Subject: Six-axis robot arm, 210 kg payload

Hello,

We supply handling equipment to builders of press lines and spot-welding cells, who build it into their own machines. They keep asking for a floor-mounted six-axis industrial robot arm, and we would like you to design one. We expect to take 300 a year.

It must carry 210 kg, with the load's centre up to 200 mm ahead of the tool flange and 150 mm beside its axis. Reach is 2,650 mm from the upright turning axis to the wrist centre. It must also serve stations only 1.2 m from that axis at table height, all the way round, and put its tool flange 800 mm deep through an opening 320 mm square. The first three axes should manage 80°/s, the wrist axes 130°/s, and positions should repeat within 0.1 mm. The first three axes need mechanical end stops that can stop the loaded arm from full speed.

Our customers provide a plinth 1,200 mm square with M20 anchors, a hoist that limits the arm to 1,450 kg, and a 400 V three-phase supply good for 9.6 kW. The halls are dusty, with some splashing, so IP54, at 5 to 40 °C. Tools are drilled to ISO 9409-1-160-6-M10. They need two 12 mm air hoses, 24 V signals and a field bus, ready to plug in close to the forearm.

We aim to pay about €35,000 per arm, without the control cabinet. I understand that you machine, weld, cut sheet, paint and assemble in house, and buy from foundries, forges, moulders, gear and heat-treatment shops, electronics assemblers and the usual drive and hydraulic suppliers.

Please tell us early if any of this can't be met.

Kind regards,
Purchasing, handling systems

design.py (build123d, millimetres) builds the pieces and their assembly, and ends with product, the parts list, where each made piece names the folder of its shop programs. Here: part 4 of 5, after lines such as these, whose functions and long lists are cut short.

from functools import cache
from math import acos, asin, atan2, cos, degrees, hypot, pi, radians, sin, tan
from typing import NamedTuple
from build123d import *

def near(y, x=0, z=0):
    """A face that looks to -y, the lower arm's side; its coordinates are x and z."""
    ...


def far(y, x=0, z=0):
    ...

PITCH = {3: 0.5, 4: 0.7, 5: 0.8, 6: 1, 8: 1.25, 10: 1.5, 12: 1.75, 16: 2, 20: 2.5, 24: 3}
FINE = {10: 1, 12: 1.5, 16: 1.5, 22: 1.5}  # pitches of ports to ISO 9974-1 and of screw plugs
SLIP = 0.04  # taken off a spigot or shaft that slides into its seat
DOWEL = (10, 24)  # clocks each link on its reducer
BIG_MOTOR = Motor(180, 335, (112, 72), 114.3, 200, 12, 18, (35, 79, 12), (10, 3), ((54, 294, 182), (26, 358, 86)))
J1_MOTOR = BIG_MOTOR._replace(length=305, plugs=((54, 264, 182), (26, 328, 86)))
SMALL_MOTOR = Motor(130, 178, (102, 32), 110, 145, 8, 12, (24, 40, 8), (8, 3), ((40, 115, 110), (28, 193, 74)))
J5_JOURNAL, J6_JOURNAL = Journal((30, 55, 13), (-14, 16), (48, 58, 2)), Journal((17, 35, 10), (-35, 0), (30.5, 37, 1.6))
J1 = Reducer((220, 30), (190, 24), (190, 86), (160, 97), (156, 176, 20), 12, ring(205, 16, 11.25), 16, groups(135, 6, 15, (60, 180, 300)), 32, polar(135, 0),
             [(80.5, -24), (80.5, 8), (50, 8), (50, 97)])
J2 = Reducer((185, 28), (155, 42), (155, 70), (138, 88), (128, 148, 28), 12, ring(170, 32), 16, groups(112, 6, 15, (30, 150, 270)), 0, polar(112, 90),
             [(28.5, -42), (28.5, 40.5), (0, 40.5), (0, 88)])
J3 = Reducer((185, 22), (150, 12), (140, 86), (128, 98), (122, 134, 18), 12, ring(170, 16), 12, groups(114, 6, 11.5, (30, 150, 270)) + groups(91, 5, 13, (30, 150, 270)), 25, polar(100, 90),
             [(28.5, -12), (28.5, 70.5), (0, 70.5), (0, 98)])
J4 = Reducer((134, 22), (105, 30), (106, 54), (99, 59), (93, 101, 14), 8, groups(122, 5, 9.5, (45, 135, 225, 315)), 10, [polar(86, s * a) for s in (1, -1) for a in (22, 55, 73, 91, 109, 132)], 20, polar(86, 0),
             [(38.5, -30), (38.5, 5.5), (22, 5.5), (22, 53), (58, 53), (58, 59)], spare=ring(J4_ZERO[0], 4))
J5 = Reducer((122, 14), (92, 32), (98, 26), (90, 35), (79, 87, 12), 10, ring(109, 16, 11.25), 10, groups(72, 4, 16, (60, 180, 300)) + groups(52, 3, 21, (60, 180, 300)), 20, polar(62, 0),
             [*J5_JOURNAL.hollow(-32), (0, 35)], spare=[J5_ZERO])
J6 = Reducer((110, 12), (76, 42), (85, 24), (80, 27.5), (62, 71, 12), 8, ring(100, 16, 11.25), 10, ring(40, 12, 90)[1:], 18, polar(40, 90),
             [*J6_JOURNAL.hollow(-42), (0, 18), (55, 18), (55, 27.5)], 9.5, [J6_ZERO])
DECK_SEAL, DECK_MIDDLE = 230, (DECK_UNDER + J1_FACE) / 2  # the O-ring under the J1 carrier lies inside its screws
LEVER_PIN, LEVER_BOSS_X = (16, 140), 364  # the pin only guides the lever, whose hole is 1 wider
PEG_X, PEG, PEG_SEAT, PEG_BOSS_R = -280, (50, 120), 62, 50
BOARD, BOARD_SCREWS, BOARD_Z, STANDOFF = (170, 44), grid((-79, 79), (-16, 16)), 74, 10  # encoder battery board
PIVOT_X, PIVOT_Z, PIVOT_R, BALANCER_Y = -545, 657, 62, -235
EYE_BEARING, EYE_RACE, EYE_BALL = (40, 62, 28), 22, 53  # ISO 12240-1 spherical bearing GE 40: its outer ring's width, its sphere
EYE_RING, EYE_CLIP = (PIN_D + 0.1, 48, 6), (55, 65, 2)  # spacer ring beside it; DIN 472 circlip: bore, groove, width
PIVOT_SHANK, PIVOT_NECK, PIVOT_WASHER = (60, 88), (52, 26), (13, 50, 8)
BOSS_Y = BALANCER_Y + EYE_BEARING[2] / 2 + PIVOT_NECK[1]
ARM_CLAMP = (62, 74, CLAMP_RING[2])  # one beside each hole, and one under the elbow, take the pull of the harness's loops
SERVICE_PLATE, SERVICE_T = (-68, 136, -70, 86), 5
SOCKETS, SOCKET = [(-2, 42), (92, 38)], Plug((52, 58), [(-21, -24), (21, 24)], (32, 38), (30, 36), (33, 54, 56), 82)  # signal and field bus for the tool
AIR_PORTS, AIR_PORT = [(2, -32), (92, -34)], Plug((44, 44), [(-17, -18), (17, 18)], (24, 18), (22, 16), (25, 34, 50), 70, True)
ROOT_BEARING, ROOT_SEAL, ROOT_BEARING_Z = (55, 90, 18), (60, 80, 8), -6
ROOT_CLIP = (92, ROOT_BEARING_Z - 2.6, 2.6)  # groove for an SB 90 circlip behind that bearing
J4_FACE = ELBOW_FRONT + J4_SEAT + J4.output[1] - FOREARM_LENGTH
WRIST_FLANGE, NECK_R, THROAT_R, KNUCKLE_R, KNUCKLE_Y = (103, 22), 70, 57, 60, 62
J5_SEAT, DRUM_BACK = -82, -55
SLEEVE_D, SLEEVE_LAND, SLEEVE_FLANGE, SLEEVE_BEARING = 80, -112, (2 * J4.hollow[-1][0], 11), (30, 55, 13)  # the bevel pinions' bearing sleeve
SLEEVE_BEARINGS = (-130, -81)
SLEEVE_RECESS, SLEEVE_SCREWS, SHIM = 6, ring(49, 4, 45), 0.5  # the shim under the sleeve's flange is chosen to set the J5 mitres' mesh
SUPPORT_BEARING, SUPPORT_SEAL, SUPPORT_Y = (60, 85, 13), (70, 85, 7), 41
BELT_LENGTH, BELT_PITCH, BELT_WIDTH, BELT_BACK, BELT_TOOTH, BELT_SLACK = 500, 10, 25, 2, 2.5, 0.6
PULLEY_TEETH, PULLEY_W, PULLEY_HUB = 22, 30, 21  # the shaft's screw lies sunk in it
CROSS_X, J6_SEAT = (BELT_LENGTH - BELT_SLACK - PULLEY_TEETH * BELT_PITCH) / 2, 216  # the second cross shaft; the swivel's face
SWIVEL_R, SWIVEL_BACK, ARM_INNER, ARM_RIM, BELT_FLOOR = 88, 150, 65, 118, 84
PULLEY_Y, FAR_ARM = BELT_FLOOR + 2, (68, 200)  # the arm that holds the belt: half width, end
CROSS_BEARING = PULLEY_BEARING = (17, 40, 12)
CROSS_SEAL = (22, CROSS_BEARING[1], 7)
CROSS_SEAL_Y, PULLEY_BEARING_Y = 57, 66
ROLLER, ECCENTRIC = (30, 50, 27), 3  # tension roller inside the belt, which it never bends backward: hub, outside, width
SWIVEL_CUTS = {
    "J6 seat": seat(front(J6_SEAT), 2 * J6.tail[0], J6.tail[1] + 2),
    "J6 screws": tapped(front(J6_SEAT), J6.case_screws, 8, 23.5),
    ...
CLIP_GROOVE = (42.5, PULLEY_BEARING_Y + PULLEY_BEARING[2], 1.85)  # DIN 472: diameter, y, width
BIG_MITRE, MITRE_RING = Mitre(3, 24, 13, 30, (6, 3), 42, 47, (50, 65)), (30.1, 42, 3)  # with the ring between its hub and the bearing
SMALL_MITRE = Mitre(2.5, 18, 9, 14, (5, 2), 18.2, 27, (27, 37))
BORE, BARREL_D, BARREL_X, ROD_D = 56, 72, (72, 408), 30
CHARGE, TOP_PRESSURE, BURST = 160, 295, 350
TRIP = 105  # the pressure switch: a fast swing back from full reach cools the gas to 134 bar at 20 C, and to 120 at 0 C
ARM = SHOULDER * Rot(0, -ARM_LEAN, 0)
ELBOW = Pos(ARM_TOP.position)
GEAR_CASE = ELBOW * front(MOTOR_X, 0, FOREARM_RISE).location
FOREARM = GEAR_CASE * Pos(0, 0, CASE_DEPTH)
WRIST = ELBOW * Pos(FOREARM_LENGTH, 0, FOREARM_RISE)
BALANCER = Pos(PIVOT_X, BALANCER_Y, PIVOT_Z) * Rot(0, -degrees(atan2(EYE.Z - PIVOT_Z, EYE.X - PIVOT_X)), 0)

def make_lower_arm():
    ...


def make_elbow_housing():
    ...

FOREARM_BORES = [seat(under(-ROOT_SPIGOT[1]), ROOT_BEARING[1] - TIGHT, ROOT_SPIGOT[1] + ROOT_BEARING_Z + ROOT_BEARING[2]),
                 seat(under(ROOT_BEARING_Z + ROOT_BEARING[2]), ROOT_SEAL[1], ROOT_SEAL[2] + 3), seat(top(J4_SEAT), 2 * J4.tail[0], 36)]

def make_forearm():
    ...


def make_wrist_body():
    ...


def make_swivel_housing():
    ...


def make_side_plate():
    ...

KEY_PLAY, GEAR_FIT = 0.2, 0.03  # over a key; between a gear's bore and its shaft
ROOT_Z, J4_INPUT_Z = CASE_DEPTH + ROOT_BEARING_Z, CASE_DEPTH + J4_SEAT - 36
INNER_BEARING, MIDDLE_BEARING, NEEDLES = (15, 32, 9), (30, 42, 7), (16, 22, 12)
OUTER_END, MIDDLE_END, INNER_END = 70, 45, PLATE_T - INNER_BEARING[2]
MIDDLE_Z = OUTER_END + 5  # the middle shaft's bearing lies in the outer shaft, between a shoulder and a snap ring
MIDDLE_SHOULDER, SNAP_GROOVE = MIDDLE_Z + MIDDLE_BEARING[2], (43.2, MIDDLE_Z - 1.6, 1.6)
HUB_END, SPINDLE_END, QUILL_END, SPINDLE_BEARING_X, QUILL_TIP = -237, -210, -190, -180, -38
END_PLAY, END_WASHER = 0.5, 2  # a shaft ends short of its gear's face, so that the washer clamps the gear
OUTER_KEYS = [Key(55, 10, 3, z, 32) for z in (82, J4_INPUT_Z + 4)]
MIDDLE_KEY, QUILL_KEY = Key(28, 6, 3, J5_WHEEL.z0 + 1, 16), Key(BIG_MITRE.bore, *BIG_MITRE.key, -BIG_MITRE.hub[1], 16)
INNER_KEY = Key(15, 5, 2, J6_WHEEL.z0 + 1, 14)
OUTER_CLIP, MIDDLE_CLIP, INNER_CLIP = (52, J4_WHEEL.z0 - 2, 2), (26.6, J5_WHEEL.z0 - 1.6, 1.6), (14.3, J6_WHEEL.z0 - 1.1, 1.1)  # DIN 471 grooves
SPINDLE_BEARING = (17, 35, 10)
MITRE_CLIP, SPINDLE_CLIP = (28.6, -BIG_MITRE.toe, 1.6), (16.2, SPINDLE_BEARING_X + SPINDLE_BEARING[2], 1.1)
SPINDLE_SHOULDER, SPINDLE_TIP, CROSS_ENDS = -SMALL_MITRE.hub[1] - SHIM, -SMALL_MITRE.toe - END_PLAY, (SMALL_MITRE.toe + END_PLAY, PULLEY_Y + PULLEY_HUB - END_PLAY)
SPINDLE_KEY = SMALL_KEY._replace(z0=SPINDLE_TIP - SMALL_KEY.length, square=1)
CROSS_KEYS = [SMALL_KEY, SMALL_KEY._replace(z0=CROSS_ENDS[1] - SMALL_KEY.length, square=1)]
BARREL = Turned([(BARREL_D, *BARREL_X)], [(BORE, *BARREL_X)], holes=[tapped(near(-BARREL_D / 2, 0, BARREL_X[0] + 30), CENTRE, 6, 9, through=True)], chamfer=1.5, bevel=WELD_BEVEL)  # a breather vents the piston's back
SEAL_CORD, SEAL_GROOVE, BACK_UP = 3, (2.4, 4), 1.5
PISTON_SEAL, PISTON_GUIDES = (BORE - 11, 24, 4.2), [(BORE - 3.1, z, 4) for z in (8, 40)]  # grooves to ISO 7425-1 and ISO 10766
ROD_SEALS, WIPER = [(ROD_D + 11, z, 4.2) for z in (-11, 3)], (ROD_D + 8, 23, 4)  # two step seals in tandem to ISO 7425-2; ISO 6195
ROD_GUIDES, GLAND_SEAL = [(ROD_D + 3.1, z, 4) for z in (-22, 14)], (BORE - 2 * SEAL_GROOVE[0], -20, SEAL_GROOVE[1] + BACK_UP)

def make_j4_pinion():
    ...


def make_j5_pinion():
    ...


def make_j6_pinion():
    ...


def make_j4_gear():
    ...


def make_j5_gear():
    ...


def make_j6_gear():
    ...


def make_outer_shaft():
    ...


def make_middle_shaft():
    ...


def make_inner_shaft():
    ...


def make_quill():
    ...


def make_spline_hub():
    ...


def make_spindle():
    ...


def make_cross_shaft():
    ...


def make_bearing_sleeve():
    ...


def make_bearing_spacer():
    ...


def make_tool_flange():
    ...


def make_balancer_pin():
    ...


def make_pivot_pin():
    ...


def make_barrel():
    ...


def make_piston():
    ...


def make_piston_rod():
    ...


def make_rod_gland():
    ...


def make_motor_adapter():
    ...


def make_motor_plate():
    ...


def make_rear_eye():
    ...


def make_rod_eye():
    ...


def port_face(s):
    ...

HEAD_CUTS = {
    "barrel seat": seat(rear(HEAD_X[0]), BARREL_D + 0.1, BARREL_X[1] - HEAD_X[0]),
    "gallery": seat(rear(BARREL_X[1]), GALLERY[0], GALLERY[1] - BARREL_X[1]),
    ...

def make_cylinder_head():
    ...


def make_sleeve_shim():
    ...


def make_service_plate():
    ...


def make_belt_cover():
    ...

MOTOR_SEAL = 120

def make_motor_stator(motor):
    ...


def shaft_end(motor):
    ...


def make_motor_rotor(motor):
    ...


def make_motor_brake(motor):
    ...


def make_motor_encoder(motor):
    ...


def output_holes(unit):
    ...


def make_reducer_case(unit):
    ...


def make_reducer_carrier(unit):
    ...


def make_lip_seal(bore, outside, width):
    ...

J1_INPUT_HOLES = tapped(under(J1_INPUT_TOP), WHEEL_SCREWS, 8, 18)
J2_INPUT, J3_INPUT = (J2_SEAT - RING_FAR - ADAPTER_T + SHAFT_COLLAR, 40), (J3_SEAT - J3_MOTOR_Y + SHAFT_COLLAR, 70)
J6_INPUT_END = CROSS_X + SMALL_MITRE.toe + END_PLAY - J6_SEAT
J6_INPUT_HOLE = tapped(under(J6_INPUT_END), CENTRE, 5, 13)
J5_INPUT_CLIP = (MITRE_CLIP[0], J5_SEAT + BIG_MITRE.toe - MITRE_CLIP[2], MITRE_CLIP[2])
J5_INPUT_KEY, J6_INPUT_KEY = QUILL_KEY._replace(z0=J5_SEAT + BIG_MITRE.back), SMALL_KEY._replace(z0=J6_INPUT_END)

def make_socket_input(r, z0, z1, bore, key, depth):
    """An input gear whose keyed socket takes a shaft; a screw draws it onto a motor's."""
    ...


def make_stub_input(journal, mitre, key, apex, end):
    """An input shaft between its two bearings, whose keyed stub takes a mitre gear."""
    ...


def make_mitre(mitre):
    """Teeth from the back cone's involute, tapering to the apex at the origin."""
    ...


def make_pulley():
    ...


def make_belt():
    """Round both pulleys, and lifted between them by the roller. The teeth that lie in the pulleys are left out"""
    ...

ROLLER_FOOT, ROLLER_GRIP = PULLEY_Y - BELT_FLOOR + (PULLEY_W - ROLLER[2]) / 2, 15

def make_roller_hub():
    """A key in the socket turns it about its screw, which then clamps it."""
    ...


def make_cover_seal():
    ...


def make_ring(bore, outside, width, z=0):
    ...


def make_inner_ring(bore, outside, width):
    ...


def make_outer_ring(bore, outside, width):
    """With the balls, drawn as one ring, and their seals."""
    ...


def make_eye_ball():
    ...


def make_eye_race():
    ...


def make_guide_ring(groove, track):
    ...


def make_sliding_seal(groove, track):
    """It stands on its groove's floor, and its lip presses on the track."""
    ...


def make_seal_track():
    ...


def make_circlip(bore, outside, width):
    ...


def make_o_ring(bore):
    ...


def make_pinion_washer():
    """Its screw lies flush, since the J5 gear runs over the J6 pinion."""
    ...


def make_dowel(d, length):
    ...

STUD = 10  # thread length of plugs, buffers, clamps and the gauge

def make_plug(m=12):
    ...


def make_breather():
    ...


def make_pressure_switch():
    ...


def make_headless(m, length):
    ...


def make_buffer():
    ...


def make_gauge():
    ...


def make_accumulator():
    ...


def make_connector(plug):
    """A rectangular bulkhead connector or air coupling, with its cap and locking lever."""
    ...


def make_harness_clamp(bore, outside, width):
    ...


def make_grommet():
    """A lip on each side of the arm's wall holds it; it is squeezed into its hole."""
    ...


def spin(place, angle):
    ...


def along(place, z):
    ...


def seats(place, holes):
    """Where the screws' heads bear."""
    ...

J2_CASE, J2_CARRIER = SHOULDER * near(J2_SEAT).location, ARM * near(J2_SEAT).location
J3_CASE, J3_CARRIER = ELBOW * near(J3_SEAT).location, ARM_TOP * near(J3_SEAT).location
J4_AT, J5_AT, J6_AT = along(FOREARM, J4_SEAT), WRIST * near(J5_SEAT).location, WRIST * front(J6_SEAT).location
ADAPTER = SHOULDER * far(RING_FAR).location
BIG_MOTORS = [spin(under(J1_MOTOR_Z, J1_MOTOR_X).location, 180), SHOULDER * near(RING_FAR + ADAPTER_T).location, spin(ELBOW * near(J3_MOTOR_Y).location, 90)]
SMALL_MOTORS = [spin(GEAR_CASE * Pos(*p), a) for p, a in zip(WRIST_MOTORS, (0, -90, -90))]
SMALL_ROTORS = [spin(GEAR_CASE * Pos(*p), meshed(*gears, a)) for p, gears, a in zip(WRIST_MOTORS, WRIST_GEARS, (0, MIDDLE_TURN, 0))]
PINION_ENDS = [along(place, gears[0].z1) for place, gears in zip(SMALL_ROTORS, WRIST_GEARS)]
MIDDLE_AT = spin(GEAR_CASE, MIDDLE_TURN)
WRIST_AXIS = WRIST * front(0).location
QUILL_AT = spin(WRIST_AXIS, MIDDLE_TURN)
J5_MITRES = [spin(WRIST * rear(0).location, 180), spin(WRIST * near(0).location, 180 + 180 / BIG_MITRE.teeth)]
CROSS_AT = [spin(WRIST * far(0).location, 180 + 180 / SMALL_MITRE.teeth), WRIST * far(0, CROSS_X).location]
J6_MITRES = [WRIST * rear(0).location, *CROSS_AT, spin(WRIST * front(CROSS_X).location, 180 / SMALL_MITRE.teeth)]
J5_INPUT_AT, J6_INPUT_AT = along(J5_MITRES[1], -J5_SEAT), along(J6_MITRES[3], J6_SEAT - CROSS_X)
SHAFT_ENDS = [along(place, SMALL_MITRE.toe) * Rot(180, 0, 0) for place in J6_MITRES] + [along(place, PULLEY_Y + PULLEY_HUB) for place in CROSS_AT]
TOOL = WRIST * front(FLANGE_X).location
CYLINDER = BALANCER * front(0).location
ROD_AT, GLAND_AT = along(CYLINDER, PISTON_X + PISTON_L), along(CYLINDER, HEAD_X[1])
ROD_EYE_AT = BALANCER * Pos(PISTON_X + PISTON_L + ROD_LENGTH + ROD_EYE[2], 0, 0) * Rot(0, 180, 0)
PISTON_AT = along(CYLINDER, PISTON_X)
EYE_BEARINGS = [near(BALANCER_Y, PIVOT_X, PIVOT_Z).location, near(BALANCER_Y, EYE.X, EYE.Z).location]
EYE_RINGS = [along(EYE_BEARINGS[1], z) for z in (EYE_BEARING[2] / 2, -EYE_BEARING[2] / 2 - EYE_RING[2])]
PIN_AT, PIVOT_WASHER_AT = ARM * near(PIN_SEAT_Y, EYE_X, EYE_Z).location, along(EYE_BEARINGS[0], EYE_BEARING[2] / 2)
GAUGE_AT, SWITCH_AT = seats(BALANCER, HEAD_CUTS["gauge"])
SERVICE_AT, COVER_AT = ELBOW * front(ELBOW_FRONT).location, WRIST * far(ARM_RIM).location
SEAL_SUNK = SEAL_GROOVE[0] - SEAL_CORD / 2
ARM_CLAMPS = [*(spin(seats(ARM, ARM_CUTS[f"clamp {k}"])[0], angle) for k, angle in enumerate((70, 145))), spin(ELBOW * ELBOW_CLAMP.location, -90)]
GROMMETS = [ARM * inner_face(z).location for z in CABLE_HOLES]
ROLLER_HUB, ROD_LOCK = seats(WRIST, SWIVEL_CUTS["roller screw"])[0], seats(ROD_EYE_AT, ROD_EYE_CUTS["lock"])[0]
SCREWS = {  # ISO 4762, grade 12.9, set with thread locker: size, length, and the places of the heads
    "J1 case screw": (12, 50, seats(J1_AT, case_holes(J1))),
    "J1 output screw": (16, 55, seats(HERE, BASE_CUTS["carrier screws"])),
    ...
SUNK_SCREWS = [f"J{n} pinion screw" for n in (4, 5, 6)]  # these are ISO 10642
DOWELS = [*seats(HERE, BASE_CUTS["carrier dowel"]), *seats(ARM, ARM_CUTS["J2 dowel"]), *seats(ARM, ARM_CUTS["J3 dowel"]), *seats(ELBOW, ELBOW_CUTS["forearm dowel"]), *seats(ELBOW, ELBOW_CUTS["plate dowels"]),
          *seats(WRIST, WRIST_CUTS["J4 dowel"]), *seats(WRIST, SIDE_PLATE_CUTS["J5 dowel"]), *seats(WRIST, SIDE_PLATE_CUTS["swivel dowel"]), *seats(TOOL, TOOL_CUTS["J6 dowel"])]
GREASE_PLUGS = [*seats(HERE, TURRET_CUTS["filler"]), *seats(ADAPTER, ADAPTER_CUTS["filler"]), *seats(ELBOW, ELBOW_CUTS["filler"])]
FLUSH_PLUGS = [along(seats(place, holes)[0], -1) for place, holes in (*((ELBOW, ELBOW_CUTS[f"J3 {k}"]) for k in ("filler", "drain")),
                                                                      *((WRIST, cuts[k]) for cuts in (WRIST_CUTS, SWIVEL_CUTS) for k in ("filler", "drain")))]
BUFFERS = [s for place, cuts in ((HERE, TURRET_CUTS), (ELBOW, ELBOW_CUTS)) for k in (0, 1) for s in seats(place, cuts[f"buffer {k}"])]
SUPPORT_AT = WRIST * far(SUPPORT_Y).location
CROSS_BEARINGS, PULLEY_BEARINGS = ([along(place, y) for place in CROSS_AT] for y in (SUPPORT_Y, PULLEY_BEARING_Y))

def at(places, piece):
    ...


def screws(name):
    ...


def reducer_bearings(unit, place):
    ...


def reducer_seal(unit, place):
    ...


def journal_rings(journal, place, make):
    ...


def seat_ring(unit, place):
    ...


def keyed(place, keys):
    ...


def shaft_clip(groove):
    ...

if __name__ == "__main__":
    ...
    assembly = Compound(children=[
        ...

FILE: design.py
        J2_CASE * make_reducer_case(J2),  # J2 reducer case-1
        J2_CARRIER * make_reducer_carrier(J2),  # J2 reducer carrier-1
        J2_CASE * make_socket_input(28, *J2_INPUT, BIG_MOTOR.shaft[0], BIG_MOTOR.key, 73),  # J2 reducer input-1
        *reducer_bearings(J2, J2_CASE),  # J2 main bearing
        reducer_seal(J2, J2_CASE),  # J2 output seal-1
        seat_ring(J2, J2_CASE),  # J2 O-ring-1
        seat_ring(J2, ADAPTER),  # J2 O-ring-2
        ADAPTER * make_motor_adapter(),  # Motor adapter-1
        ARM * make_lower_arm(),  # Lower arm-1
        *at(GROMMETS, make_grommet()),  # Grommet
        *at(ARM_CLAMPS, make_harness_clamp(*ARM_CLAMP)),  # Arm clamp
        BALANCER * make_rear_eye(),  # Rear eye-1
        CYLINDER * make_barrel(),  # Barrel-1
        BALANCER * make_cylinder_head(),  # Cylinder head-1
        GLAND_AT * make_rod_gland(),  # Rod gland-1
        PISTON_AT * make_piston(),  # Piston-1
        ROD_AT * make_piston_rod(),  # Piston rod-1
        ROD_EYE_AT * make_rod_eye(),  # Rod eye-1
        ROD_LOCK * make_headless(6, 6),  # Rod lock screw-1
        along(PISTON_AT, PISTON_SEAL[1]) * make_sliding_seal(PISTON_SEAL, BORE),  # Piston seal-1
        *at([along(PISTON_AT, z) for _, z, _ in PISTON_GUIDES], make_guide_ring(PISTON_GUIDES[0], BORE - 0.06)),  # Piston guide ring
        along(GLAND_AT, GLAND_SEAL[1] + SEAL_GROOVE[1] / 2) * make_o_ring(51),  # Cylinder seal-1
        along(GLAND_AT, GLAND_SEAL[1] + SEAL_GROOVE[1]) * make_ring(GLAND_SEAL[0], BORE, BACK_UP),  # Back-up ring-1
        *at([along(GLAND_AT, z) for _, z, _ in ROD_GUIDES], make_guide_ring(ROD_GUIDES[0], ROD_D)),  # Rod guide ring
        *at([along(GLAND_AT, z) for _, z, _ in ROD_SEALS], make_sliding_seal(ROD_SEALS[0], ROD_D)),  # Rod seal
        along(GLAND_AT, WIPER[1] + WIPER[2]) * Rot(180, 0, 0) * make_sliding_seal(WIPER, ROD_D),  # Rod wiper-1
        seats(CYLINDER, BARREL.holes[0])[0] * make_breather(),  # Breather-1
        *at([BALANCER * port_face(s).location for s in (1, -1)], make_accumulator()),  # Accumulator
        seats(BALANCER, HEAD_CUTS["plug 1"])[0] * make_plug(),  # Oil plug-1
        seats(BALANCER, HEAD_CUTS["plug -1"])[0] * make_plug(),  # Burst plug-1
        GAUGE_AT * make_gauge(),  # Pressure gauge-1
        SWITCH_AT * make_pressure_switch(),  # Pressure switch-1
        *at(EYE_BEARINGS, make_eye_ball()),  # Eye bearing inner
        *at(EYE_BEARINGS, make_eye_race()),  # Eye bearing outer
        *at([along(place, EYE_RACE / 2) for place in EYE_BEARINGS], make_circlip(*EYE_CLIP)),  # Eye circlip
        *at(EYE_RINGS, make_ring(*EYE_RING)),  # Eye spacer ring
        near(BOSS_Y, PIVOT_X, PIVOT_Z).location * make_pivot_pin(),  # Pivot pin-1
        PIVOT_WASHER_AT * make_ring(*PIVOT_WASHER),  # Pivot washer-1
        PIN_AT * make_balancer_pin(),  # Balancer pin-1
        J3_CASE * make_reducer_case(J3),  # J3 reducer case-1
        J3_CARRIER * make_reducer_carrier(J3),  # J3 reducer carrier-1
        J3_CASE * make_socket_input(28, *J3_INPUT, BIG_MOTOR.shaft[0], BIG_MOTOR.key, 73),  # J3 reducer input-1
        *reducer_bearings(J3, J3_CASE),  # J3 main bearing
        reducer_seal(J3, J3_CASE),  # J3 output seal-1
        seat_ring(J3, J3_CASE),  # J3 O-ring-1
        ELBOW * make_elbow_housing(),  # Elbow housing-1
        SERVICE_AT * make_service_plate(),  # Service plate-1
        *at([spin(SERVICE_AT * Pos(*p, SERVICE_T), 180) for p in SOCKETS], make_connector(SOCKET)),  # Service socket
        *at([spin(SERVICE_AT * Pos(*p, SERVICE_T), 180) for p in AIR_PORTS], make_connector(AIR_PORT)),  # Air coupling
        GEAR_CASE * make_motor_plate(),  # Motor plate-1
        *at(SMALL_MOTORS, make_motor_stator(SMALL_MOTOR)),  # Wrist motor stator
        *at(SMALL_ROTORS, make_motor_rotor(SMALL_MOTOR)),  # Wrist motor rotor
        *at(SMALL_MOTORS, make_motor_brake(SMALL_MOTOR)),  # Wrist motor brake
        *at(SMALL_MOTORS, make_motor_encoder(SMALL_MOTOR)),  # Wrist motor encoder
        *at([along(place, -SEAL_SUNK) for place in BIG_MOTORS + SMALL_MOTORS], make_o_ring(MOTOR_SEAL)),  # Motor O-ring
        SMALL_ROTORS[0] * make_j4_pinion(),  # J4 pinion-1
        SMALL_ROTORS[1] * make_j5_pinion(),  # J5 pinion-1
        SMALL_ROTORS[2] * make_j6_pinion(),  # J6 pinion-1
        *at(PINION_ENDS, make_pinion_washer()),  # Wrist pinion washer
        GEAR_CASE * make_j4_gear(),  # J4 gear-1
        MIDDLE_AT * make_j5_gear(),  # J5 gear-1
        GEAR_CASE * make_j6_gear(),  # J6 gear-1
        GEAR_CASE * make_outer_shaft(),  # Outer shaft-1
        MIDDLE_AT * make_middle_shaft(),  # Middle shaft-1
        GEAR_CASE * make_inner_shaft(),  # Inner shaft-1
        *keyed(GEAR_CASE, OUTER_KEYS),  # Outer key
        QUILL_AT * make_quill(),  # Quill-1
        QUILL_AT * make_spline_hub(),  # Spline hub-1
        WRIST_AXIS * make_spindle(),  # Spindle-1
        *keyed(MIDDLE_AT, [MIDDLE_KEY]),  # Middle key
        *keyed(QUILL_AT, [QUILL_KEY]),  # Middle key
        *keyed(GEAR_CASE, [INNER_KEY]),  # Inner key
        *keyed(WRIST_AXIS, [SPINDLE_KEY]),  # Small key
        *keyed(CROSS_AT[0], CROSS_KEYS),  # Small key
        *keyed(CROSS_AT[1], CROSS_KEYS),  # Small key
        along(GEAR_CASE, OUTER_CLIP[1]) * shaft_clip(OUTER_CLIP),  # Outer circlip-1
        along(MIDDLE_AT, MIDDLE_CLIP[1]) * shaft_clip(MIDDLE_CLIP),  # Middle circlip-1
        along(GEAR_CASE, INNER_CLIP[1]) * shaft_clip(INNER_CLIP),  # Inner circlip-1
        *at([along(QUILL_AT, MITRE_CLIP[1]), along(J5_AT, J5_INPUT_CLIP[1])], shaft_clip(MITRE_CLIP)),  # Mitre circlip
        along(GEAR_CASE, INNER_END) * make_inner_ring(*INNER_BEARING),  # Inner shaft bearing inner-1
        along(GEAR_CASE, INNER_END) * make_outer_ring(*INNER_BEARING),  # Inner shaft bearing outer-1
        along(GEAR_CASE, MIDDLE_Z) * make_inner_ring(*MIDDLE_BEARING),  # Middle shaft bearing inner-1
        along(GEAR_CASE, MIDDLE_Z) * make_outer_ring(*MIDDLE_BEARING),  # Middle shaft bearing outer-1
        along(GEAR_CASE, SNAP_GROOVE[1]) * make_circlip(38.6, SNAP_GROOVE[0], SNAP_GROOVE[2]),  # Snap ring-1
        along(FOREARM, ROOT_CLIP[1]) * make_circlip(85.2, ROOT_CLIP[0], ROOT_CLIP[2]),  # Root circlip-1
        along(GEAR_CASE, ROOT_Z) * make_inner_ring(*ROOT_BEARING),  # Root bearing inner-1
        along(GEAR_CASE, ROOT_Z) * make_outer_ring(*ROOT_BEARING),  # Root bearing outer-1
        along(GEAR_CASE, ROOT_Z + ROOT_BEARING[2] + FOREARM_BORES[1].depth) * Rot(180, 0, 0) * make_lip_seal(*ROOT_SEAL),  # Root seal-1
        along(WRIST_AXIS, QUILL_TIP - NEEDLES[2]) * make_ring(NEEDLES[0] + SLIP, *NEEDLES[1:]),  # Needle bearing-1
        along(WRIST_AXIS, SPINDLE_BEARING_X) * make_inner_ring(*SPINDLE_BEARING),  # Spindle bearing inner-1
        along(WRIST_AXIS, SPINDLE_BEARING_X) * make_outer_ring(*SPINDLE_BEARING),  # Spindle bearing outer-1
        along(WRIST_AXIS, SPINDLE_CLIP[1]) * shaft_clip(SPINDLE_CLIP),  # Spindle circlip-1
        along(WRIST_AXIS, SPINDLE_SHOULDER) * make_ring(SMALL_MITRE.bore + 0.1, 20, SHIM),  # Mitre shim-1
        *at([along(place, BIG_MITRE.hub[1]) for place in J5_MITRES], make_ring(*MITRE_RING)),  # Mitre ring
        along(WRIST_AXIS, J4_FACE + SLEEVE_RECESS - SHIM) * make_sleeve_shim(),  # Sleeve shim-1
        FOREARM * make_forearm(),  # Forearm-1
        J4_AT * make_reducer_case(J4),  # J4 reducer case-1
        J4_AT * make_reducer_carrier(J4),  # J4 reducer carrier-1
        J4_AT * make_socket_input(38, -36, 5, 55 + GEAR_FIT, OUTER_KEYS[1][1:3], 41),  # J4 reducer input-1
        *reducer_bearings(J4, J4_AT),  # J4 main bearing
        reducer_seal(J4, J4_AT),  # J4 output seal-1
        seat_ring(J4, J4_AT),  # J4 O-ring-1
        WRIST * make_wrist_body(),  # Wrist body-1
        WRIST_AXIS * make_bearing_sleeve(),  # Bearing sleeve-1
        *at([along(WRIST_AXIS, x) for x in SLEEVE_BEARINGS], make_inner_ring(*SLEEVE_BEARING)),  # Sleeve bearing inner
        *at([along(WRIST_AXIS, x) for x in SLEEVE_BEARINGS], make_outer_ring(*SLEEVE_BEARING)),  # Sleeve bearing outer
        WRIST_AXIS * make_bearing_spacer(),  # Bearing spacer-1
        *at(J5_MITRES, make_mitre(BIG_MITRE)),  # J5 mitre gear
        J5_AT * make_reducer_case(J5),  # J5 reducer case-1
        J5_AT * make_reducer_carrier(J5),  # J5 reducer carrier-1
        *keyed(J5_INPUT_AT, [J5_INPUT_KEY]),  # Middle key
        J5_INPUT_AT * make_stub_input(J5_JOURNAL, BIG_MITRE, J5_INPUT_KEY, J5_SEAT, J5_SEAT + 38),  # J5 reducer input-1
        *journal_rings(J5_JOURNAL, J5_AT, make_inner_ring),  # J5 input bearing inner
        *journal_rings(J5_JOURNAL, J5_AT, make_outer_ring),  # J5 input bearing outer
        along(J5_AT, J5_JOURNAL.clip_z) * make_circlip(*J5_JOURNAL.clip),  # J5 input circlip-1
        *reducer_bearings(J5, J5_AT),  # J5 main bearing
        reducer_seal(J5, J5_AT),  # J5 output seal-1
        seat_ring(J5, J5_AT),  # J5 O-ring-1
        SUPPORT_AT * make_inner_ring(*SUPPORT_BEARING),  # Support bearing inner-1
        SUPPORT_AT * make_outer_ring(*SUPPORT_BEARING),  # Support bearing outer-1
        WRIST * near(KNUCKLE_Y).location * make_lip_seal(*SUPPORT_SEAL),  # Support seal-1
        WRIST * near(ARM_INNER).location * make_seal_track(),  # Running ring-1
        along(seats(WRIST, SWIVEL_CUTS["key way plug"])[0], -1) * make_headless(12, 10),  # Access plug-1
        WRIST * make_side_plate(),  # Side plate-1
        WRIST * make_swivel_housing(),  # Swivel housing-1
        *at(CROSS_AT, make_cross_shaft()),  # Cross shaft
        *at(CROSS_BEARINGS, make_inner_ring(*CROSS_BEARING)),  # Cross bearing inner
        *at(CROSS_BEARINGS, make_outer_ring(*CROSS_BEARING)),  # Cross bearing outer
        *at([along(place, CROSS_SEAL_Y + CROSS_SEAL[2]) * Rot(180, 0, 0) for place in CROSS_AT], make_lip_seal(*CROSS_SEAL)),  # Cross seal
        *at(PULLEY_BEARINGS, make_inner_ring(*PULLEY_BEARING)),  # Pulley bearing inner
        *at(PULLEY_BEARINGS, make_outer_ring(*PULLEY_BEARING)),  # Pulley bearing outer
        *at([along(place, CLIP_GROOVE[1]) for place in CROSS_AT], make_circlip(35, CLIP_GROOVE[0], CLIP_GROOVE[2])),  # Bore circlip

        *at(J6_MITRES, make_mitre(SMALL_MITRE)),  # J6 mitre gear
        *at([along(place, PULLEY_Y) for place in CROSS_AT], make_pulley()),  # Pulley
        *at(SHAFT_ENDS, make_ring(5.3, 18, END_WASHER)),  # Shaft end washer
        WRIST * far(PULLEY_Y + (PULLEY_W - BELT_WIDTH) / 2).location * make_belt(),  # Toothed belt-1
        ROLLER_HUB * make_roller_hub(),  # Roller hub-1
        ROLLER_HUB * Pos(ECCENTRIC, 0, ROLLER_FOOT) * make_ring(ROLLER[0] + 0.1, *ROLLER[1:]),  # Tension roller-1
        along(COVER_AT, -SEAL_SUNK) * make_cover_seal(),  # Cover seal-1
        COVER_AT * make_belt_cover(),  # Belt cover-1
        J6_AT * make_reducer_case(J6),  # J6 reducer case-1
        J6_AT * make_reducer_carrier(J6),  # J6 reducer carrier-1
        *keyed(J6_INPUT_AT, [J6_INPUT_KEY]),  # Small key
        J6_INPUT_AT * make_stub_input(J6_JOURNAL, SMALL_MITRE, J6_INPUT_KEY, CROSS_X - J6_SEAT, J6_INPUT_END),  # J6 reducer input-1
        *journal_rings(J6_JOURNAL, J6_AT, make_inner_ring),  # J6 input bearing inner
        *journal_rings(J6_JOURNAL, J6_AT, make_outer_ring),  # J6 input bearing outer
        along(J6_AT, J6_JOURNAL.clip_z) * make_circlip(*J6_JOURNAL.clip),  # J6 input circlip-1
        *reducer_bearings(J6, J6_AT),  # J6 main bearing
        reducer_seal(J6, J6_AT),  # J6 output seal-1
        seat_ring(J6, J6_AT),  # J6 O-ring-1
        TOOL * make_tool_flange(),  # Tool flange-1
        *at([along(place, -DOWEL[1] / 2) for place in DOWELS], make_dowel(*DOWEL)),  # Dowel
        *at(GREASE_PLUGS, make_plug()),  # Grease plug
        *at(FLUSH_PLUGS, make_headless(10, 8)),  # Flush plug
        *at(BUFFERS, make_buffer()),  # Buffer
        *screws("J1 case screw"),  # J1 case screw
        *screws("J1 output screw"),  # J1 output screw
        *screws("Centre gear screw"),  # Centre gear screw
        *screws("J1 pinion screw"),  # J1 pinion screw
        *screws("Large motor screw"),  # Large motor screw
        *screws("J2 case screw"),  # J2 case screw
        *screws("J2 output screw"),  # J2 output screw
        *screws("J2 input screw"),  # J2 input screw
        *screws("Adapter screw"),  # Adapter screw
        *screws("J3 case screw"),  # J3 case screw
        *screws("J3 output screw"),  # J3 output screw
        *screws("J3 input screw"),  # J3 input screw
        *screws("Forearm screw"),  # Forearm screw
        *screws("J4 case screw"),  # J4 case screw
        *screws("J4 output screw"),  # J4 output screw
        *screws("J5 case screw"),  # J5 case screw
        *screws("J5 output screw"),  # J5 output screw
        *screws("Swivel screw"),  # Swivel screw
        *screws("J6 case screw"),  # J6 case screw
        *screws("J6 output screw"),  # J6 output screw
        *screws("Belt cover screw"),  # Belt cover screw
        *screws("Roller screw"),  # Roller screw
        *screws("Sleeve screw"),  # Sleeve screw
        *screws("Hub screw"),  # Hub screw
        *screws("Earth screw"),  # Earth screw
        *screws("Shaft end screw"),  # Shaft end screw
        *screws("Motor plate screw"),  # Motor plate screw
        *screws("Wrist motor screw"),  # Wrist motor screw
        *screws("J4 pinion screw"),  # J4 pinion screw
        *screws("J5 pinion screw"),  # J5 pinion screw
        *screws("J6 pinion screw"),  # J6 pinion screw
        *screws("Gland screw"),  # Gland screw
        *screws("Pin screw"),  # Pin screw
        *screws("Pivot screw"),  # Pivot screw
        *screws("Panel screw"),  # Panel screw
        *screws("Connector screw"),  # Connector screw
        *screws("Board screw"),  # Board screw
        *screws("Service plate screw"),  # Service plate screw
        *screws("Socket screw"),  # Socket screw
    ])

    YELLOW, BLACK = "#ffc400 paint", "black paint"
    MADE = {  # the grey iron is EN-GJL-300, the ductile iron EN-GJS-500-7, the 42CrMo4 is quenched and tempered, the A356 is T6
        "Base": ("ductile iron", BLACK), "Turret": ("ductile iron", YELLOW), "Lower arm": ("ductile iron", YELLOW), "Elbow housing": ("ductile iron", YELLOW), "Forearm": ("cast iron", YELLOW),
        "Wrist body": ("cast iron", YELLOW), "Side plate": ("ductile iron", YELLOW), "Swivel housing": ("aluminium A356", YELLOW),
        "Motor adapter": ("aluminium 6061-T6", YELLOW), "Motor plate": ("aluminium 6061-T6", YELLOW), "Belt cover": ("aluminium 5052-H32", YELLOW), "Service plate": ("mild steel S235", YELLOW),
        "Connector panel": ("mild steel S235", BLACK), "Battery hatch": ("mild steel S235", BLACK), "Battery board": ("FR4", "green plastic"),
        "Tool flange": ("alloy steel 42CrMo4", "blackened steel"), "Balancer pin": ("alloy steel 42CrMo4", "blackened steel"), "Piston rod": ("alloy steel 42CrMo4", "chrome"),
        "Piston": ("cast iron", "steel"), "Rod gland": ("cast iron", "blackened steel"), "Cable tube": ("structural steel S355", "steel"), **{name: ("steel C45", "steel") for name in ("Bearing sleeve", "Bearing spacer", "Pinion plug")},
        "Pivot pin": ("alloy steel 42CrMo4", "blackened steel"), "Sleeve shim": ("stainless steel 304", "steel"),
        **{name: ("rubber EPDM", "black rubber") for name in ("Panel gasket", "Hatch gasket")},
        **{name: ("structural steel S355", BLACK) for name in ("Rear eye", "Barrel", "Cylinder head", "Rod eye", "Stop lever")},
        **{name: ("alloy steel 42CrMo4", "steel") for name in ("Outer shaft", "Middle shaft", "Inner shaft", "Cross shaft", "Quill", "Spline hub", "Spindle")},
        **{name: ("case-hardening steel 16MnCr5", "steel") for name in ("Centre gear", "J1 pinion", "J4 pinion", "J5 pinion", "J6 pinion", "J4 gear", "J5 gear", "J6 gear")},
    }

    def female(*patterns):
        return [{"male": False, "d": h.d, "pitch": h.pitch, "from": list(m.origin), "to": list(m.offset(-h.depth).origin)} for h in patterns if h.kind == "tap" for m in h.mouths]

    def stud(d, length, pitches=PITCH):
        return [{"male": True, "d": d, "pitch": pitches[d], "from": [0, 0, 0], "to": [0, 0, -length]}]

    def bought(name, finish="steel", material="steel", **more):
        return {"bought": name, "finish": finish, "material": material, **more}

    def reducer(joint, unit, name, grams, input_holes=()):
        case, carrier, gear, bearing = grams
        return {f"{joint} reducer case": bought(name, BLACK if unit is J1 else YELLOW, grams=case),
                f"{joint} reducer carrier": bought(name, BLACK if unit is J1 else YELLOW, grams=carrier, threads=female(output_holes(unit))),
                f"{joint} reducer input": bought(name, grams=gear, threads=female(*input_holes)),
                f"{joint} main bearing": bought(name, grams=bearing),
                **{f"{joint} input {part}": bought(name) for part in ("bearing inner", "bearing outer", "circlip") if unit in (J5, J6)},
                f"{joint} output seal": bought(name, "black rubber", "rubber FKM", grams=30),
                f"{joint} O-ring": {"bought": f"ORING {2 * unit.tail[0] + 4}x{SEAL_CORD}", "material": "rubber NBR"}}

    def servo(kind, motor, name, grams):
        parts = {f"{kind} motor {part}": bought(name, "steel" if part in ("rotor", "brake") else BLACK, grams=g) for part, g in zip(("stator", "rotor", "brake", "encoder"), grams)}
        parts[f"{kind} motor rotor"]["threads"] = female(shaft_end(motor))
        return parts

    def bearing(kind, name):
        return {f"{kind} bearing {part}": {"bought": name} if name.startswith("BEARING") else bought(name) for part in ("inner", "outer")}

    PAINTED = ("J2 case", "J3 case", "J3 output", "Forearm", "J4 case", "J4 output", "J5 case", "J5 output", "Swivel", "Belt cover", "Service plate", "Socket", "Adapter")
    PIECES = {
        **{name: {"folder": name.lower().replace(" ", "_"), "material": material, "finish": finish} for name, (material, finish) in MADE.items()},
        **servo("J1", J1_MOTOR, "AC servo motor 180 frame, 400 V 4.4 kW, 28 N m at 1500 rpm, 3000 rpm at most, with shaft oil seal, 24 V brake and absolute encoder", (18000, 6000, 3000, 500)),
        **servo("Large", BIG_MOTOR, "AC servo motor 180 frame, 400 V 5.5 kW, 35 N m at 1500 rpm, 3300 rpm at most, with shaft oil seal, 24 V brake and absolute encoder", (20500, 7000, 3000, 500)),
        **servo("Wrist", SMALL_MOTOR, "AC servo motor 130 frame, 400 V 2.1 kW, 10 N m at 2000 rpm, 4500 rpm at most, with shaft oil seal, 24 V brake and absolute encoder", (6500, 1800, 900, 300)),
        **reducer("J1", J1, "hollow cycloidal reducer size 320C, ratio 35.6, 3136 N m", (27000, 43000, 4500, 2500), [J1_INPUT_HOLES]),
        **reducer("J2", J2, "cycloidal reducer size 600, ratio 201, 6000 N m, heavy tapered roller main bearings 256 x 296 x 28 for 20000 N m of tilt", (18000, 53500, 1500, 3500)),
        **reducer("J3", J3, "cycloidal reducer size 500, ratio 185, 4900 N m", (13500, 40000, 2200, 1400)),
        **reducer("J4", J4, "hollow cycloidal reducer size 125C, ratio 55, 1250 N m, roller main bearings for 4400 N m of tilt, greased and sealed", (5500, 12000, 700, 650)),
        **reducer("J5", J5, "cycloidal reducer size 125, ratio 81, 1250 N m, with supported input shaft", (4500, 10000, 500, 500)),
        **reducer("J6", J6, "cycloidal reducer size 80, ratio 81, 784 N m, with supported input shaft", (3500, 6500, 130, 400), [J6_INPUT_HOLE]),
        **bearing("Centre", "ball bearing 6822, 110 x 140 x 16"), **bearing("Root", "ball bearing 6011, 55 x 90 x 18"), **bearing("Middle shaft", "ball bearing 6806-2RS, 30 x 42 x 7"),
        **bearing("Inner shaft", "BEARING 6002"), **bearing("Sleeve", "ball bearing 6006-2RS, 30 x 55 x 13"), **bearing("Support", "ball bearing 6912, 60 x 85 x 13"),
        **bearing("Cross", "ball bearing 6203-2RS, 17 x 40 x 12"), **bearing("Spindle", "ball bearing 6003-2RS, 17 x 35 x 10"), **bearing("Pulley", "ball bearing 6203-2RS, 17 x 40 x 12"),
        **bearing("Eye", "spherical plain bearing GE 40 UK-2RS, 40 x 62 x 28, PTFE fabric on hard chrome, sealed, maintenance-free"),
        "Needle bearing": bought("needle roller bearing HK1612"),
        "Mitre shim": bought("shim ring DIN 988 14 x 20, 0.3 to 0.7 thick to set the mesh"), "Mitre ring": bought("spacer ring 30 x 42 x 3, hardened"),
        "Eye spacer ring": bought("spacer ring 40 x 48 x 6, hardened", "blackened steel"),
        "Running ring": bought("shaft sleeve 60 x 70 x 10, hardened and plunge-ground"),
        "J5 mitre gear": bought("stock mitre gear, module 3, 24 teeth, hardened and ground"),
        "J6 mitre gear": bought("stock mitre gear, module 2.5, 18 teeth, hardened and ground"),
        "Pulley": bought(f"toothed pulley AT{BELT_PITCH}, {PULLEY_TEETH} teeth, for a belt of {BELT_WIDTH}, flanged, bored and keywayed"),
        **{name: bought("eccentric tension roller 50 x 27 on ball bearings") for name in ("Roller hub", "Tension roller")},
        "Toothed belt": bought(f"toothed belt {BELT_WIDTH} AT{BELT_PITCH} {BELT_LENGTH}, endless, steel cords", "black rubber", "TPU"),
        "Tube seal": bought("shaft seal 90 x 110 x 12", "black rubber", "rubber NBR"),
        "Root seal": bought("shaft seal 60 x 80 x 8", "black rubber", "rubber FKM"),
        "Cross seal": bought("shaft seal 22 x 40 x 7", "black rubber", "rubber FKM"),
        "Support seal": bought("shaft seal 70 x 85 x 7", "black rubber", "rubber FKM"),
        **{name: {"bought": f"ORING {bore}x{SEAL_CORD}", "material": "rubber NBR"} for name, bore in (("Motor O-ring", MOTOR_SEAL), ("Cylinder seal", 51), ("Deck O-ring", DECK_SEAL))},
        "Piston seal": bought("hydraulic piston seal 56 x 45 x 4.2, polyurethane glide ring on an NBR energiser, 400 bar", "black rubber", "TPU"),
        "Rod seal": bought("hydraulic rod step seal 30 x 41 x 4.2, polyurethane on an NBR energiser, 400 bar", "black rubber", "TPU"),
        "Rod wiper": bought("rod wiper 30 x 38 x 4, polyurethane", "black rubber", "TPU"),
        **{f"{name} guide ring": bought(f"guide band 4 x 1.55, bronze-filled PTFE, cut from the roll for {d} mm", "brown plastic", "PTFE", flexible=True) for name, d in (("Piston", BORE), ("Rod", ROD_D))},
        "Back-up ring": bought("spiral back-up band 51.2 x 56 x 1.5", "white plastic", "PTFE", flexible=True),
        "Breather": bought("breather M6 with sintered bronze filter", "blackened steel", "brass", threads=stud(6, 6)),
        "Cover seal": bought("O-ring 190 x 3", "black rubber", "rubber NBR"),
        **{f"{name} key": bought(f"parallel key DIN 6885 {size}") for name, size in (("Outer", "10 x 6 x 32"), ("Middle", "6 x 6 x 16"), ("Inner", "5 x 5 x 14"), ("Small", "AB 5 x 5 x 18"))},
        **{f"{name} circlip": bought(f"circlip DIN {size}", "blackened steel", "spring steel", flexible=True)
           for name, size in (("Spindle", "471 17"), ("Eye", "472 62"), ("Outer", "471 55"), ("Middle", "471 28"), ("Inner", "471 15"), ("Mitre", "471 30"), ("Bore", "472 40"))},
        "Root circlip": bought("flat-wire circlip for bores SB 90, 3.4 x 2.5", "blackened steel", "spring steel", flexible=True),
        "Snap ring": bought("snap ring for bores SB 42, 2.3 x 1.5", "blackened steel", "spring steel", flexible=True),
        "Wrist pinion washer": bought("countersunk shaft end washer 8.4 x 32 x 5"), "Shaft end washer": bought("shaft end washer 5.3 x 18 x 2"),
        "Pivot washer": bought("shaft end washer 13 x 50 x 8, hardened", "blackened steel"),
        "Dowel": bought(f"hardened dowel pin ISO 8734 {DOWEL[0]} m6 x {DOWEL[1]}"),
        **{name: bought(f"hardened dowel pin ISO 8735 {d} m6 x {length}, with air flat and pulling thread", "blackened steel") for name, (d, length) in (("Stop peg", PEG), ("Stop pin", LEVER_PIN))},
        "Standoff": {"bought": f"STANDOFF M3x{STANDOFF}"},
        "Grease plug": bought("sealing screw plug M12 x 1.5", YELLOW, threads=stud(12, STUD, FINE)),
        "Flush plug": bought("headless screw plug M10 x 1, 8 long, sealant-coated", YELLOW, threads=stud(10, 8, FINE)),
        "Access plug": bought("headless screw plug M12 x 1.5, 10 long, sealant-coated", threads=stud(12, 10, FINE)),
        "Drain plug": bought("magnetic screw plug M16 x 1.5, sealant-coated", BLACK, threads=stud(16, STUD, FINE)),
        "Rod lock screw": {"bought": "ISO4026 M6x6", "finish": "blackened steel"}, "Stop lock screw": {"bought": "ISO4026 M8x30", "finish": "blackened steel"},
        "Burst plug": bought(f"burst disc plug M12 x 1.5, {BURST} bar", "blackened steel", threads=stud(12, STUD, FINE)),
        "Pressure switch": bought(f"pressure switch M12 x 1.5, 400 bar, 24 V, opens under {TRIP} bar, with keyed plug", BLACK, grams=70, threads=stud(12, STUD, FINE)),
        "Oil plug": bought("sealing screw plug M12 x 1.5 with filling valve, 400 bar", "blackened steel", threads=stud(12, STUD, FINE)),
        "Pressure gauge": bought("pressure gauge 40 mm, 400 bar, M12 x 1.5", BLACK, grams=90, threads=stud(12, STUD, FINE)),
        "Accumulator": bought(f"diaphragm accumulator 0.95 litre, {BURST} bar, M22 x 1.5, nitrogen for {CHARGE} bar of oil", BLACK, grams=3800, threads=stud(22, 13, FINE)),
        "Buffer": bought("polyurethane buffer 42 x 22 with M8 stud", "black rubber", "TPU", threads=stud(8, STUD)),
        "Grommet": bought("split cable grommet with two lips, for a hole of 84 in a wall of 13 and a sleeved bundle of 62", "black rubber", "rubber NBR"),
        "Tube boot": bought("split sealing boot for a 90 mm tube, with a lip for a sleeved bundle of 74", "black rubber", "rubber NBR"),
        "Harness clamp": bought("rubber-lined cable clamp 74 mm on a swivelling M10 post", "zinc steel", grams=260, threads=stud(10, STUD)),
        "Arm clamp": bought("rubber-lined cable clamp 62 mm on a swivelling M10 post", "zinc steel", grams=230, threads=stud(10, STUD)),
        "Earth lug": bought("ring terminal M6 for 6 mm2", "steel", "copper"),
        "Base connector": bought("heavy-duty modular connector size 24B, keyed, 500 V 40 A, IP65, with lever", BLACK, "aluminium", grams=450),
        "Service socket": bought("rectangular panel socket 52 x 58, keyed, 24 V, IP65, with cap and lever", YELLOW, "aluminium", grams=120),
        "Air coupling": bought("bulkhead air coupling for 12 mm hose, with lever", YELLOW, "aluminium", grams=90),
        **{name: {"bought": f"ISO{10642 if name in SUNK_SCREWS else 4762} M{m}x{length}", "finish": YELLOW if name[:-6] in PAINTED else "blackened steel"} for name, (m, length, _) in SCREWS.items()},
    }

    def some(name, *numbers):
        return [f"{name}-{n}" for n in numbers]

    def one(*names, n=1):
        return [f"{name}-{n}" for name in names]

    def all_of(*names):
        return [f"{name}-{n + 1}" for name in names for n in range(len(SCREWS[name][2]))]

    def four(name, n):
        return some(name, *range(4 * n - 3, 4 * n + 1))

    def housing(kind, n=1):
        return one(*(f"{kind} motor {part}" for part in ("stator", "brake", "encoder")), n=n)

    def casing(joint):
        return [*one(f"{joint} reducer case", f"{joint} output seal"), *some(f"{joint} main bearing", 1, 2)]

    def fixed_side(joint):
        return [*casing(joint), *one(f"{joint} O-ring"), *all_of(f"{joint} case screw")]

    def output_side(joint):
        return [*one(f"{joint} reducer carrier"), *all_of(f"{joint} output screw")]

    def journal(joint, part):
        return [*some(f"{joint} input bearing {part}", 1, 2), *(one(f"{joint} input circlip") if part == "outer" else [])]

    def shaft_end_of(n):
        return one("Shaft end washer", "Shaft end screw", n=n)

    def wrist_rotor(n):
        return [*one("Wrist motor rotor", "Wrist pinion washer", n=n), *one(f"J{n + 3} pinion", f"J{n + 3} pinion screw")]

    def cross_shaft(n):
        return [*one("Cross shaft", "Pulley", "Cross bearing inner", "Pulley bearing inner", n=n), *some("Small key", 2 * n, 2 * n + 1), *one("J6 mitre gear", n=n + 1), *shaft_end_of(n + 1), *shaft_end_of(n + 4)]

    BODIES = {
        "base": one("Base"),
        "swing stop": one("Stop lever"),
        "turret": [*one("Turret", "Centre bearing outer", "Tube seal", "Motor adapter", "Eye bearing inner", "Pivot pin", "Pivot washer", "Pivot screw"), *fixed_side("J1"), *fixed_side("J2"), *housing("J1"), *housing("Large"),
                   *four("Large motor screw", 1), *four("Large motor screw", 2), *some("Motor O-ring", 1, 2), *all_of("Adapter screw"), *some("Grease plug", 1, 2, 3), *some("Buffer", 1, 2),
                   "Stop peg-1", *one("J2 O-ring", "Harness clamp", n=2)],
        "J1 wheel": [*one("Centre gear", "J1 reducer input", "Centre bearing inner"), *all_of("Centre gear screw")],
        "J1 rotor": one("J1 motor rotor", "J1 pinion", "Pinion plug", "J1 pinion screw"),
        "lower arm": [*one("Lower arm"), *output_side("J2"), *output_side("J3"), *some("Grommet", 1, 2), *some("Dowel", 2, 3), *some("Eye spacer ring", 1, 2),
                      *one("Balancer pin", "Pin screw"), "Eye bearing inner-2", *some("Arm clamp", 1, 2)],
        "J2 rotor": one("Large motor rotor", "J2 reducer input", "J2 input screw"),
        "cylinder": [*one("Rear eye", "Barrel", "Cylinder head", "Rod gland", "Cylinder seal", "Back-up ring", "Rod wiper", "Breather", "Oil plug", "Burst plug", "Pressure gauge", "Pressure switch"),
                     *one("Eye bearing outer", "Eye circlip"), *some("Rod seal", 1, 2), *some("Rod guide ring", 1, 2), *some("Accumulator", 1, 2), *all_of("Gland screw")],
        "rod": [*one("Piston rod", "Piston", "Rod eye", "Rod lock screw", "Piston seal"), *some("Piston guide ring", 1, 2), *one("Eye bearing outer", "Eye circlip", n=2)],
        "upper arm": [*one("Elbow housing", "Forearm", "Motor plate", "Service plate", "Root seal", "Root bearing outer", "Root circlip", "Inner shaft bearing outer"), *fixed_side("J3"), *fixed_side("J4"), *housing("Large", 2), *four("Large motor screw", 3),
                      *(c for n in (1, 2, 3) for c in housing("Wrist", n)), *some("Motor O-ring", 3, 4, 5, 6), *some("Service socket", 1, 2), *some("Air coupling", 1, 2), *some("Dowel", 4, 5, 6), *some("Grease plug", 4, 5), *some("Buffer", 3, 4),
                      *all_of("Forearm screw", "Motor plate screw", "Wrist motor screw", "Service plate screw", "Socket screw"), "Arm clamp-3", *some("Flush plug", 1, 2)],
        "J3 rotor": ["Large motor rotor-2", *one("J3 reducer input", "J3 input screw")],
        "J4 shaft": [*one("Outer shaft", "J4 gear", "Outer circlip", "Root bearing inner", "Middle shaft bearing outer", "Snap ring", "J4 reducer input"), *some("Outer key", 1, 2)],
        "J4 rotor": wrist_rotor(1),
        "wrist": [*one("Wrist body", "Bearing sleeve", "Support bearing outer", "Support seal"), *output_side("J4"), *fixed_side("J5"), *some("Sleeve bearing outer", 1, 2), "Dowel-7", *some("Flush plug", 3, 4), "Sleeve shim-1", *all_of("Sleeve screw")],
        "J5 shaft": [*one("Quill", "Spline hub", "Middle shaft", "J5 gear", "Middle circlip", "Middle shaft bearing inner", "Needle bearing", "Spindle bearing outer", "Bearing spacer", "Mitre ring", "J5 mitre gear", "Mitre circlip"),
                     *some("Sleeve bearing inner", 1, 2), *some("Middle key", 1, 2), *all_of("Hub screw")],
        "J5 rotor": wrist_rotor(2),
        "J5 input": ["J5 reducer input-1", "Middle key-3", *one("J5 mitre gear", "Mitre ring", "Mitre circlip", n=2), *journal("J5", "inner")],
        "swivel": [*one("Swivel housing", "Side plate", "Belt cover", "Support bearing inner", "Toothed belt"), *output_side("J5"), *fixed_side("J6"), *some("Dowel", 8, 9, 10),
                   *(copy for n in (1, 2) for copy in one("Cross bearing outer", "Cross seal", "Pulley bearing outer", "Bore circlip", n=n)), *all_of("Swivel screw", "Belt cover screw", "Roller screw"), *some("Flush plug", 5, 6), *journal("J5", "outer"),
                   *one("Running ring", "Access plug", "Cover seal", "Roller hub", "Tension roller")],
        "J6 shaft": [*one("Spindle", "Spindle bearing inner", "Spindle circlip", "Mitre shim", "J6 mitre gear", "Small key", "Inner shaft", "J6 gear", "Inner key", "Inner circlip", "Inner shaft bearing inner"), *shaft_end_of(1)],
        "J6 rotor": wrist_rotor(3),
        "first cross shaft": cross_shaft(1),
        "second cross shaft": cross_shaft(2),
        "J6 input": ["J6 reducer input-1", "Small key-6", "J6 mitre gear-4", *shaft_end_of(4), *journal("J6", "inner")],
        "flange": [*one("Tool flange"), *output_side("J6"), *journal("J6", "outer"), "Dowel-11"],
    }
    PRESSED = {  # one ring of each bearing, seals, dowels, clinch standoffs and the cable tube, by the piece that grips them
        "Base-1": one("Cable tube", "Stop pin"), "Cable tube-1": one("Tube boot"), "J1 reducer carrier-1": ["Dowel-1"], "J2 reducer carrier-1": ["Dowel-2"], "J3 reducer carrier-1": ["Dowel-3"], "Elbow housing-1": some("Dowel", 4, 5, 6), "J4 reducer carrier-1": ["Dowel-7"],
        "J5 reducer carrier-1": ["Dowel-8"], "Swivel housing-1": [*some("Dowel", 9, 10), *some("Cross seal", 1, 2), "Running ring-1"], "J6 reducer carrier-1": ["Dowel-11"],
        "Battery hatch-1": four("Standoff", 1), "Turret-1": one("Tube seal", "Stop peg", "Pivot pin"), "Centre gear-1": one("Centre bearing inner"),
        "Rear eye-1": ["Eye bearing outer-1"], "Rod eye-1": ["Eye bearing outer-2"], "Forearm-1": one("Root bearing outer", "Root seal"),
        "Outer shaft-1": one("Middle shaft bearing outer"), "Quill-1": one("Needle bearing"), "Spindle-1": one("Spindle bearing inner"), "Inner shaft-1": one("Inner shaft bearing inner", "J6 gear"),
        "Bearing sleeve-1": some("Sleeve bearing outer", 1, 2), "Wrist body-1": one("Support bearing outer", "Support seal"),
        **{f"Cross shaft-{n}": one("Cross bearing inner", "Pulley bearing inner", n=n) for n in (1, 2)},
    }

    X, Y, Z = [1, 0, 0], [0, 1, 0], [0, 0, 1]
    BACK, NEAR, DOWN = [-1, 0, 0], [0, -1, 0], [0, 0, -1]

    def way(place, local=(0, 0, 1)):
        return list((place * Pos(*local)).position - place.position)

    def hinge(name, on, moves, place, axis, limits=None):
        return {"name": name, "type": "hinge", "on": on, "moves": moves, "at": list(place.position), "axis": axis, **({"range": limits} if limits else {})}

    def shaft(body, on, place, axis):
        return hinge(body, on, body, place, axis)

    def geared(follows, drive, ratio, follower, driver):
        return {"follows": follows, "drive": drive, "ratio": ratio, "between": [follower, driver]}

    def reduced(follows, joint, ratio):
        return {**geared(follows, joint, ratio, *one(f"{joint} reducer input", f"{joint} reducer carrier")), "unit": True}

    def drive(joint, kind, n, rated, peak, speed, **more):
        return {"joint": joint, "by": one(f"{kind} motor stator", f"{kind} motor rotor", n=n), "rated": rated, "peak": peak, "speed": speed, "brake": True, **more}

    # ------------------------------------------------------------ order of assembly
    def put(copies, side=None, travel=60, **more):
        return {"put": [copies] if isinstance(copies, str) else copies, **({"from": side, "travel": travel} if side else {}), **more}

    def fit(name, side, travel, *steps, **more):
        """Built on the bench, then put in as one."""
        return [{"group": name, "steps": [s for step in steps for s in (step if isinstance(step, list) else [step])]}, put(f"@{name}", side, travel, **more)]

    def rings(kind, n=1):
        return one(f"{kind} bearing inner", f"{kind} bearing outer", n=n)

    def unit(joint, side):
        shaft = [] if joint in ("J2", "J3") else [f"{joint} reducer input-1", *(journal(joint, "inner") + journal(joint, "outer") if joint in ("J5", "J6") else [])]
        return [put([*casing(joint), f"{joint} reducer carrier-1", *shaft]), put(f"{joint} O-ring-1", side, 90)]

    def wrapped(*copies):
        return [put(copy, in_place="wound") for copy in copies]

    def motor(kind, n, seal, side):
        return [put([*housing(kind, n), f"{kind} motor rotor-{n}"]), put(f"Motor O-ring-{seal}", side, 100)]

    def end_screw(n, side):
        return [put(copy, side, 25) for copy in shaft_end_of(n)]

    def studs(name, places, first=1):
        return [put(f"{name}-{first + k}", way(place), 20) for k, place in enumerate(places)]

    def from_beside(name, lift, chosen=lambda place: True):
        """Screws round the forearm's axis that come in from outside, then go home."""
        return [put(copy, path=[[lift, 0, 0], [0, 2 * place.position.Y, 2 * (place.position.Z - WRIST.position.Z)]]) for copy, place in zip(all_of(name), SCREWS[name][2]) if chosen(place)]

    def behind_drum(place):
        """Two of the wrist's screws stand 74 mm behind the bend drum, and take an angle head."""
        return place.position.Y < DRUM_BACK

    def wrist_drive(n):
        washer, pinion_copy, screw = wrist_rotor(n)[1:]
        return [*fit(f"J{n + 3} drive", BACK, 110, motor("Wrist", n, n + 3, X), put(pinion_copy, X), put(washer, X), put(screw, X, 100)), put(four("Wrist motor screw", n), BACK, 230)]

    def cross_group(n):
        keys = [put(f"Small key-{2 * n + k}", way(CROSS_AT[n - 1], X), 20) for k in (0, 1)]
        return [*fit(f"cross shaft {n}", Y, 110, put(f"Cross shaft-{n}"), put(rings("Cross", n), NEAR), keys[0]), put(f"Cross seal-{n}", Y, 80), put(rings("Pulley", n), Y), put(f"Bore circlip-{n}", Y), keys[1]]

    OUT, IN = way(CYLINDER), way(CYLINDER, DOWN)
    TURRET_STEPS = [
        put("Turret-1"), put("Tube seal-1", Z, 30), put("Stop peg-1", DOWN, 80), put("Pivot pin-1", NEAR, 100),
        fit("J1 gearing", DOWN, 200, unit("J1", Z), put("Dowel-1", DOWN), put("Centre gear-1", Z), put(all_of("Centre gear screw"), Z), put(rings("Centre"), Z)), put(all_of("J1 case screw"), DOWN, 130)]
    ELBOW_STEPS = [
        put("Elbow housing-1"), fit("J3 gearing", NEAR, 120, unit("J3", Y)), put(all_of("J3 case screw"), NEAR, 120), put("Dowel-3", NEAR),
        fit("J3 drive", Y, 480, motor("Large", 2, 3, NEAR), put("J3 reducer input-1", NEAR, 90), put("J3 input screw-1", NEAR, 120)), put(four("Large motor screw", 3), Y, 400), studs("Buffer", BUFFERS[2:], 3), studs("Grease plug", GREASE_PLUGS[3:], 4),
        studs("Flush plug", FLUSH_PLUGS[:2]), studs("Arm clamp", ARM_CLAMPS[2:], 3)]
    FOREARM_STEPS = [
        put("Forearm-1"), put("Root seal-1", BACK), put(rings("Root"), BACK), put("Root circlip-1", BACK),
        fit("J4 shaft", X, 620, put("Outer shaft-1"), put("Outer key-2", Y, 20), put(rings("Middle shaft"), BACK, 20), put("Snap ring-1", BACK, 20)), put("Outer key-1", Y, 20), put("J4 gear-1", BACK, 80), put("Outer circlip-1", BACK, 20),
        fit("J4 gearing", X, 80, unit("J4", BACK)), put(all_of("J4 case screw"), X, 80), put("Dowel-7", X)]
    SHAFT_STEPS = [
        put("Bearing sleeve-1"), put(rings("Sleeve", 1), BACK, 120), put("Quill-1", BACK, 200), put("Bearing spacer-1", X, 90), put(rings("Sleeve", 2), X), put("Needle bearing-1", X),
        put("Mitre ring-1", X), put("Middle key-2", NEAR, 20), put("J5 mitre gear-1", X), put("Mitre circlip-1", X),
        fit("spindle", BACK, 220, put("Spindle-1"), put(rings("Spindle"), X, 180), put("Spindle circlip-1", X, 180)), put("Spline hub-1", BACK), put(all_of("Hub screw"), BACK),
        put("Mitre shim-1", X, 30), put("Small key-1", X, 30), put("J6 mitre gear-1", X), end_screw(1, X), put("Sleeve shim-1", X, 220)]
    SWIVEL_STEPS = [
        put("Swivel housing-1"), put("Running ring-1", NEAR, 40), studs("Flush plug", FLUSH_PLUGS[4:], 5), cross_group(1), put("J6 mitre gear-2", NEAR), end_screw(2, NEAR), cross_group(2),
        put("J6 mitre gear-3", path=[[0, -25, 0], [130, 0, 0]]), put("Shaft end washer-3", path=[[0, -18, 0], [130, 0, 0]]), put("Shaft end screw-3", NEAR, 160), put("Access plug-1", NEAR, 20),
        fit("belt drive", Y, 50, put(some("Pulley", 1, 2)), put("Toothed belt-1", in_place="wound")), end_screw(5, Y), end_screw(6, Y),
        put(one("Roller hub", "Tension roller"), Y), put("Roller screw-1", Y), put("Cover seal-1", Y), put("Belt cover-1", Y), put(all_of("Belt cover screw"), Y),
        fit("J6 gearing", X, 100, unit("J6", BACK), put("Small key-6", BACK, 30), put("J6 mitre gear-4", BACK), end_screw(4, BACK)), put(all_of("J6 case screw"), X), put("Dowel-11", X), put("Tool flange-1", X), put(all_of("J6 output screw"), X)]
    WRIST_STEPS = [
        put("Wrist body-1"), studs("Flush plug", FLUSH_PLUGS[2:4], 3), fit("wrist shafts", BACK, 240, *SHAFT_STEPS), put(all_of("Sleeve screw"), BACK), put(rings("Support"), Y), put("Support seal-1", Y),
        fit("J5 gearing", NEAR, 120, unit("J5", Y), put("Mitre ring-2", Y), put("Middle key-3", path=[way(J5_MITRES[1], (6, 0, 0)), [0, 60, 0]]), put("J5 mitre gear-2", Y), put("Mitre circlip-2", Y)), put(all_of("J5 case screw"), NEAR)]
    GLAND_STEPS = [  # the rod seals go in folded, and open in their grooves
        put("Rod gland-1"), [put(seal, in_place="opened") for seal in some("Rod seal", 1, 2)], put("Rod wiper-1", OUT), wrapped(*some("Rod guide ring", 1, 2), "Back-up ring-1"), put("Cylinder seal-1", IN)]
